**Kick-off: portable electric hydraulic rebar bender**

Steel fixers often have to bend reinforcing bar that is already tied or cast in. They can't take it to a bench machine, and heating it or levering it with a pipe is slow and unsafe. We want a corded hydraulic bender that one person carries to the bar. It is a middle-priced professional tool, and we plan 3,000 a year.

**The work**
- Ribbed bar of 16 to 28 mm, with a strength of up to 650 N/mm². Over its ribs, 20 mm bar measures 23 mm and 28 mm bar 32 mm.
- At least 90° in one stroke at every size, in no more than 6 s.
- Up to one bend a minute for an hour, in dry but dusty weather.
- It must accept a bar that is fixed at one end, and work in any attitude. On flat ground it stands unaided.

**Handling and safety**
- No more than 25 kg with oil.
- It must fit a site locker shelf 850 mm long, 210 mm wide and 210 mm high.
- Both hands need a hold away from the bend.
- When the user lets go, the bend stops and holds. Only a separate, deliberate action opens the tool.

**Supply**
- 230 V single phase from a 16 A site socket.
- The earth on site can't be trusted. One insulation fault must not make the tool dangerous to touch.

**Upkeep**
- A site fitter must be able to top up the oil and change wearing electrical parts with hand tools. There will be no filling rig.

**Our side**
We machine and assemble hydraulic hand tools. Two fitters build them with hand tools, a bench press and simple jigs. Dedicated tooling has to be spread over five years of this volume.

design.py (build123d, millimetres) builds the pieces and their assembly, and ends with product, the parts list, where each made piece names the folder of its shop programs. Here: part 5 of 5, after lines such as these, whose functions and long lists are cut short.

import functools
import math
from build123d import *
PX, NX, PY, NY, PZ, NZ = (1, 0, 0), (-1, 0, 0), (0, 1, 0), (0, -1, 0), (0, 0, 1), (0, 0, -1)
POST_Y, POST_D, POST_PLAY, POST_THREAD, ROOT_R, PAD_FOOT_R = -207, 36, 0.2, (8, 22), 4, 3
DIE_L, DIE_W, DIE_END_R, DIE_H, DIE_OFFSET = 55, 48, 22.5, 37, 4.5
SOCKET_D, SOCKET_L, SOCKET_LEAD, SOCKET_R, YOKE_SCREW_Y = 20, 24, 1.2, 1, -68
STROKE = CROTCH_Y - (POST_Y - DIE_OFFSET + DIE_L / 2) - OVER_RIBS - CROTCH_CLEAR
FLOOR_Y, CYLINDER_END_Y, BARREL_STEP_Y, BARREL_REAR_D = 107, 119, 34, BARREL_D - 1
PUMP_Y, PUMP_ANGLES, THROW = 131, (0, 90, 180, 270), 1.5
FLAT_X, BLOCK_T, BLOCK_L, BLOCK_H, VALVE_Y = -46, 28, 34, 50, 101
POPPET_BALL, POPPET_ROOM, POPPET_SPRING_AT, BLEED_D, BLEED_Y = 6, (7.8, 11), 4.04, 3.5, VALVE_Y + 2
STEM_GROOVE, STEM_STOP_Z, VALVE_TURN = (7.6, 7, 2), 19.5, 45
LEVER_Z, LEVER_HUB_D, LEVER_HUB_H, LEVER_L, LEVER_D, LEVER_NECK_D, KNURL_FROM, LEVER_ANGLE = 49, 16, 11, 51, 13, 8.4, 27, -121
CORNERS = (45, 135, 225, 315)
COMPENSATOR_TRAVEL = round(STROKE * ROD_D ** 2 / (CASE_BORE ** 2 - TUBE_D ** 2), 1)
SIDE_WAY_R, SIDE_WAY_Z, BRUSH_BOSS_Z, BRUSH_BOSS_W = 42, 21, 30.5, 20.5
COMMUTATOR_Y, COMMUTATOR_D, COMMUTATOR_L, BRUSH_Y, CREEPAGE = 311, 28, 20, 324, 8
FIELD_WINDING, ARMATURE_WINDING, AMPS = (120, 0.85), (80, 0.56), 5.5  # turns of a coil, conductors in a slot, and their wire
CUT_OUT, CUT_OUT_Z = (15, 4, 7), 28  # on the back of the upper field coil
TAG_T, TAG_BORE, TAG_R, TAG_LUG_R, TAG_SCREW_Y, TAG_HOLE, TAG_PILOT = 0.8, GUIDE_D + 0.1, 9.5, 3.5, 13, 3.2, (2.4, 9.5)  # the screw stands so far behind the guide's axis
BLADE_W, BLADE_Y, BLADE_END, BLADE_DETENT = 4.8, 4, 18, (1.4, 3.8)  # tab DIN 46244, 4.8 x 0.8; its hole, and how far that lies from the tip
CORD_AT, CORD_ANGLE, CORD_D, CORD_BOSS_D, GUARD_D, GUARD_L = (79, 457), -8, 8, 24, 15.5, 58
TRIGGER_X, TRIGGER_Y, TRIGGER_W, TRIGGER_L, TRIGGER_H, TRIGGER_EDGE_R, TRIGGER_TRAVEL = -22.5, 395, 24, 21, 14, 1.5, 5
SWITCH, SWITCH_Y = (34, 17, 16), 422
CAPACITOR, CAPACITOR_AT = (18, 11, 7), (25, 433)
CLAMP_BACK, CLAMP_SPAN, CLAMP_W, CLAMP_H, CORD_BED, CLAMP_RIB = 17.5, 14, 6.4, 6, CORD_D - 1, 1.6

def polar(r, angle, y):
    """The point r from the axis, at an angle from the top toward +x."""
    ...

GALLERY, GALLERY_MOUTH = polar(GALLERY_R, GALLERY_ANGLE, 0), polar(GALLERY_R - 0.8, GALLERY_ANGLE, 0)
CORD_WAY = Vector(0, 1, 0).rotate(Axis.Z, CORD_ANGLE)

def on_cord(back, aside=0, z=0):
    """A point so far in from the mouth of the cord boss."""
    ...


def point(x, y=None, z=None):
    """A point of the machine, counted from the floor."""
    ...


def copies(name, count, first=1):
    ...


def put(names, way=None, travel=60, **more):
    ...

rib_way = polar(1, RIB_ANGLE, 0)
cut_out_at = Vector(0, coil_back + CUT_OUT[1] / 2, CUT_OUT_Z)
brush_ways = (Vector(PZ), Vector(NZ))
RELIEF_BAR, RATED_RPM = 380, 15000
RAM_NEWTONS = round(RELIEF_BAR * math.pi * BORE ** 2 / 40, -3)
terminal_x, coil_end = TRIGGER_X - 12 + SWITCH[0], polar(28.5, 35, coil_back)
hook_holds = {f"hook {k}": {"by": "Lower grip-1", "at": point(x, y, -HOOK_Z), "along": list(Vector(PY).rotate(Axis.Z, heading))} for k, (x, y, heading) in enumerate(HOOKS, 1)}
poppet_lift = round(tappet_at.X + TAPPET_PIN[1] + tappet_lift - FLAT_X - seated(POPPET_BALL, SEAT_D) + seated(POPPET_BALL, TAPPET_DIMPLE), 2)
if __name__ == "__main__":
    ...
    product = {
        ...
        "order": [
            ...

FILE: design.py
            {"group": "armature", "steps": [
                put("Armature shaft-1"), put("Shaft sleeve-1", PY, 150), put("Armature core-1", PY, 120), put("Commutator-1", PY),  # the sleeve is moulded between shaft and core
                put("Armature winding-1", in_place="wound"), put("Fan-1", NY, 120), put(["Bearing 608 outer-1", "Bearing 608 inner-1"], PY)]},
            # The 6002 is pressed in by its outer ring; a sleeve through the hub backs its inner ring while the armature is pressed in. The seal passes the cam on a thimble.
            {"group": "case", "steps": [
                put("Pump case-1"), put(["Bearing 6002 outer-1", "Bearing 6002 inner-1"], PY), put("Bearing circlip-1", PY), put("@armature", PY, 110), put("Shaft circlip-1", NY, 90),
                put("@tube", NY, 90), put("@compensator", NY, 80), put("Breather-1", rib_way)]},
            put("@case", PY),
            *(put(name, path=[[0, 18, 0], list(polar(40, a, 0))]) for k, a in enumerate(CORNERS, 1) for name in (f"Spring washer M5-{k + 4}", f"Case screw-{k}")),
            {"group": "stator", "steps": [put("Stator core-1"), put(copies("Field coil", 2), in_place="wound"), put("Thermal cut-out-1", PY)]},
            *({"group": f"guide {k}", "steps": [put(f"Brush guide-{k}"), put(f"Brush tag-{k}", way)]} for k, way in enumerate(brush_ways, 1)),
            {"group": "housing", "steps": [
                put("Motor housing-1"), put("@guide 1", PZ), put("Tag screw-1", PZ), put("@guide 2", NZ), put("Tag screw-2", NZ), put("Bearing cup-1", NY, 150), put("@stator", NY, 120),
                put(copies("Stator screw", 2), NY, 120), put("Baffle-1", NY)]},
            put("@housing", PY, 160),
            *(put(f"{name}-{k}", path=[[0, rise, 0], list(polar(40, a, 0))]) for k, a in enumerate(CORNERS, 1) for name, rise in (("Washer M5", 3), ("Spring washer M5", 3), ("Motor screw", 30.5))),
            *(put(names, way) for k, way in enumerate(brush_ways, 1) for names in ([f"Brush-{k}", f"Brush shunt-{k}"], f"Brush cap-{k}")),
            {"group": "lower grip", "steps": [put("Lower grip-1"), put("Lower soft grip-1", NZ)]}, put("@lower grip", NZ),  # the soft skin is moulded on
            {"group": "switch", "steps": [put(["Switch-1", "Switch plunger-1"]), put("Trigger-1", NY), put("Trigger pin-1", PZ)]}, put("@switch", PZ),
            put("Capacitor-1", PZ), put("Cord guard-1", PZ), put("Cord clamp-1", PZ), put(copies("Clamp screw", 2), PZ),
            {"group": "upper grip", "steps": [put("Upper grip-1"), put("Upper soft grip-1", PZ)]}, put("@upper grip", PZ),  # the soft skin is moulded on
            put(copies("Grip screw", 4), PZ, 70), put(copies("Cover screw", 2), PZ, 80),
            put("Poppet spring-1", NX), put("Poppet ball-1", NX),
            {"group": "stem", "steps": [put("Valve stem-1"), put("Stem O-ring-1", NZ)]},
            {"group": "lever", "steps": [put("Lever spring-1"), put("Valve lever-1", Vector(NY).rotate(Axis.Z, LEVER_ANGLE))]},
            {"group": "valve", "steps": [
                put("Valve block-1"), put("Tappet-1", NX), put("@stem", PZ), put("Stop screw-1", NX), put("@lever", PZ), put("Spring washer M6-5", PZ), put("Dome nut-1", PZ),
                put(["Pressure port O-ring-1", "Return port O-ring-1"], PX)]},
            put("@valve", NX), put(copies("Block screw", 4), NX),
            put("Yoke-1", path=[[0, -SOCKET_L - 2, 0], [0, 0, 130]]), put("Yoke screw-1", PZ),
            put("Die-1", PZ), put("Die cap-1", PZ), put("Spring washer M8-14", PZ), put("Die screw-1", PZ),
            # Oil is poured in at the filler while the ram is run out in steps. The ram is let home with the plug loose: air and surplus leave, and the plug is tightened.
            put("Sealing washer-2", NX), put("Oil plug-2", NX), put("Sealing washer-1", rib_way), put("Oil plug-1", rib_way),  # the plug in the valve block bleeds gallery and spring room
        ],
        # Supply: 230 V, 5.5 A, double insulated, by a two-core cord. The two-pole trigger switch feeds thermal cut-out, field coil, brush, armature,
        # brush and field coil in series through the motor leads, the cut-out's lead and the brush leads; the capacitor lies across the switch's output.
        # The cord runs on for 3 m to a moulded plug with a 10 A fuse; here it ends open
        "harnesses": [
            {"name": "Cord", "after": "Cord guard-1",
             "ends": {"mains": {"by": "open", "at": point(on_cord(-GUARD_L - 40)), "out": list(-CORD_WAY)},
                      "jacket": {"by": "strip", "at": point(on_cord(CLAMP_BACK + 12)), "along": list(-CORD_WAY)},
                      "switch": {"on": "Switch-1", "by": "screw", "at": point(terminal_x, SWITCH_Y + 14.5, 3.5), "out": PX, "row": PZ, "pitch": 5}},
             "holds": {"clamp": {"by": "Cord clamp-1", "at": point(on_cord(CLAMP_BACK)), "along": list(-CORD_WAY), "after": "Cord clamp-1"}},
             "runs": [["mains", GUARD_L + 58, "clamp", 12, "jacket", 103, point(69, 421, 3), point(61, 428, 4), point(50, 445, 3), point(40, 446.5, 3), point(16, 445, 3), "switch"]],
             "cables": [{"kind": "2x1.0 rubber cable", "d": CORD_D, "from": "mains", "to": "jacket", "cores": [["L", "1", "1", "brown", AMPS], ["N", "2", "2", "blue", AMPS]]}],
             "wires": [["L", "jacket.1", "switch.1", "1.0 mm2 brown flex", AMPS], ["N", "jacket.2", "switch.2", "1.0 mm2 blue flex", AMPS]]},
            {"name": "Capacitor leads", "after": "Capacitor-1",
             "ends": {"switch": {"on": "Switch-1", "by": "spring", "at": point(terminal_x, SWITCH_Y + 4, 0), "out": PX, "row": PZ, "pitch": 4},
                      "capacitor": {"on": "Capacitor-1", "by": "lead", "at": point(CAPACITOR_AT[0] - CAPACITOR[0] / 2, CAPACITOR_AT[1] - 4, 0), "out": NX, "row": PZ, "pitch": 4}},
             "runs": [["switch", 15, "capacitor"]],
             "wires": [["L1", "switch.1", "capacitor.1", "AWG22 black", 0.02], ["L2", "switch.2", "capacitor.2", "AWG22 black", 0.02]]},
            {"name": "Motor leads", "after": "Capacitor-1",
             "ends": {"switch": {"on": "Switch-1", "by": "screw", "at": point(terminal_x, SWITCH_Y + 12, -5), "out": PX, "row": PY, "pitch": 5, "fitted_in_place": True},
                      "cutout": {"on": "Thermal cut-out-1", "by": "lead", "at": point(cut_out_at + (CUT_OUT[0] / 2, 0, 0)), "out": PX},
                      "coil": {"on": "Field coil-2", "by": "lead", "at": point(coil_end.X, coil_end.Y, -coil_end.Z), "out": PY}},
             "holds": {**hook_holds, "fork": {"at": point(37, 333, 0), "along": [-0.7, -0.7, 0]}},
             "runs": [["switch", 30, point(12, 442, -5), "hook 1", 90, point(42, 446.5, -3), point(52, 442, -4), point(64, 424, -5), point(73, 403, -5), "hook 2", 43, "hook 3", 27, "fork"],
                      ["fork", 56, point(24, 324, 17), point(17, 313, 26), "cutout"], ["fork", 48, point(24, 322, -16), "coil"]],
             "wires": [["L1", "switch.1", "cutout.1", "0.75 mm2 brown flex", AMPS], ["L2", "switch.2", "coil.1", "0.75 mm2 blue flex", AMPS]]},
            {"name": "Cut-out lead", "after": "Thermal cut-out-1",
             "ends": {"cutout": {"on": "Thermal cut-out-1", "by": "lead", "at": point(cut_out_at - (CUT_OUT[0] / 2, 1, 0)), "out": NX},
                      "coil": {"on": "Field coil-1", "by": "lead", "at": point(cut_out_at - (CUT_OUT[0] / 2 + 7, 1, 0)), "out": PX}},
             "runs": [["cutout", 7, "coil"]],
             "wires": [["F1", "cutout.1", "coil.1", "AWG20 white PTFE", AMPS]]},
            *({"name": f"{name} brush lead", "after": "Baffle-1",
               "ends": {"coil": {"on": f"Field coil-{k}", "by": "lead", "at": point(-coil_end.X, coil_end.Y, side * coil_end.Z), "out": PY},
                        "tag": {"on": f"Brush tag-{k}", "by": "flag 4.8", "at": point(1 - BLADE_END, BRUSH_Y + BLADE_Y, side * (BRUSH_BOSS_Z + TAG_T / 2)), "out": NY}},
               "runs": [["coil", 24, "tag"]],
               "wires": [[f"B{k}", "coil.1", "tag.1", "0.75 mm2 white silicone", AMPS]]} for name, k, side in (("Upper", 1, 1), ("Lower", 2, -1))),
        ],
        "show": [
            {"move": {"trigger": TRIGGER_TRAVEL}, "seconds": 0.3},
            {"move": {"motor": 2160, "ram": STROKE, "compensator": COMPENSATOR_TRAVEL}, "seconds": 4, "steady": True},
            {"move": {"trigger": 0}, "seconds": 0.3},
            {"move": {"lever": VALVE_TURN}, "seconds": 0.4},
            {"move": {"ram": 0, "compensator": 0}, "seconds": 1.6},
            {"move": {"lever": 0}, "seconds": 0.4},
        ],
        "spec": {
            "grams": 21000,
            "size": [720, 180, 190], "volts": 230, "watts": 1250,
            "work": [{"drive": "ram", "by": "fluid", "out": "ram", "travel": STROKE, "newtons": 96000, "rated": RAM_NEWTONS},  # 28 bar of 650 N/mm2, with the friction on the horns
                     {"drive": "lever", "by": "hand", "out": "poppet", "travel": poppet_lift, "newtons": 315},
                     {"drive": "motor", "by": "motor", "out": "plunger 1", "travel": 2 * THROW, "newtons": 1070, "rated": 1300}],
            "loads": [{"in": "Cylinder-1", "bar": RELIEF_BAR},
                      {"on": "Die-1", "newtons": RAM_NEWTONS, "way": NY, "at": point(0, POST_Y - DIE_OFFSET + DIE_L / 2, 0)}],
            "flows": [{"of": "oil", "bar": RELIEF_BAR, "in": point(FLAT_X + POPPET_ROOM[1] + 2, BLEED_Y, 0), "out": point(GALLERY.X, CYLINDER_END_Y - 3, GALLERY.Z),
                       "open": {"lever": VALVE_TURN}, "shut": {"lever": 0}}],
            "mates": [["Pump case-1", "M8x1"], ["Armature shaft-1", "shaft seat 6002"], ["Pump case-1", "housing seat 6002"]],
        },
    }
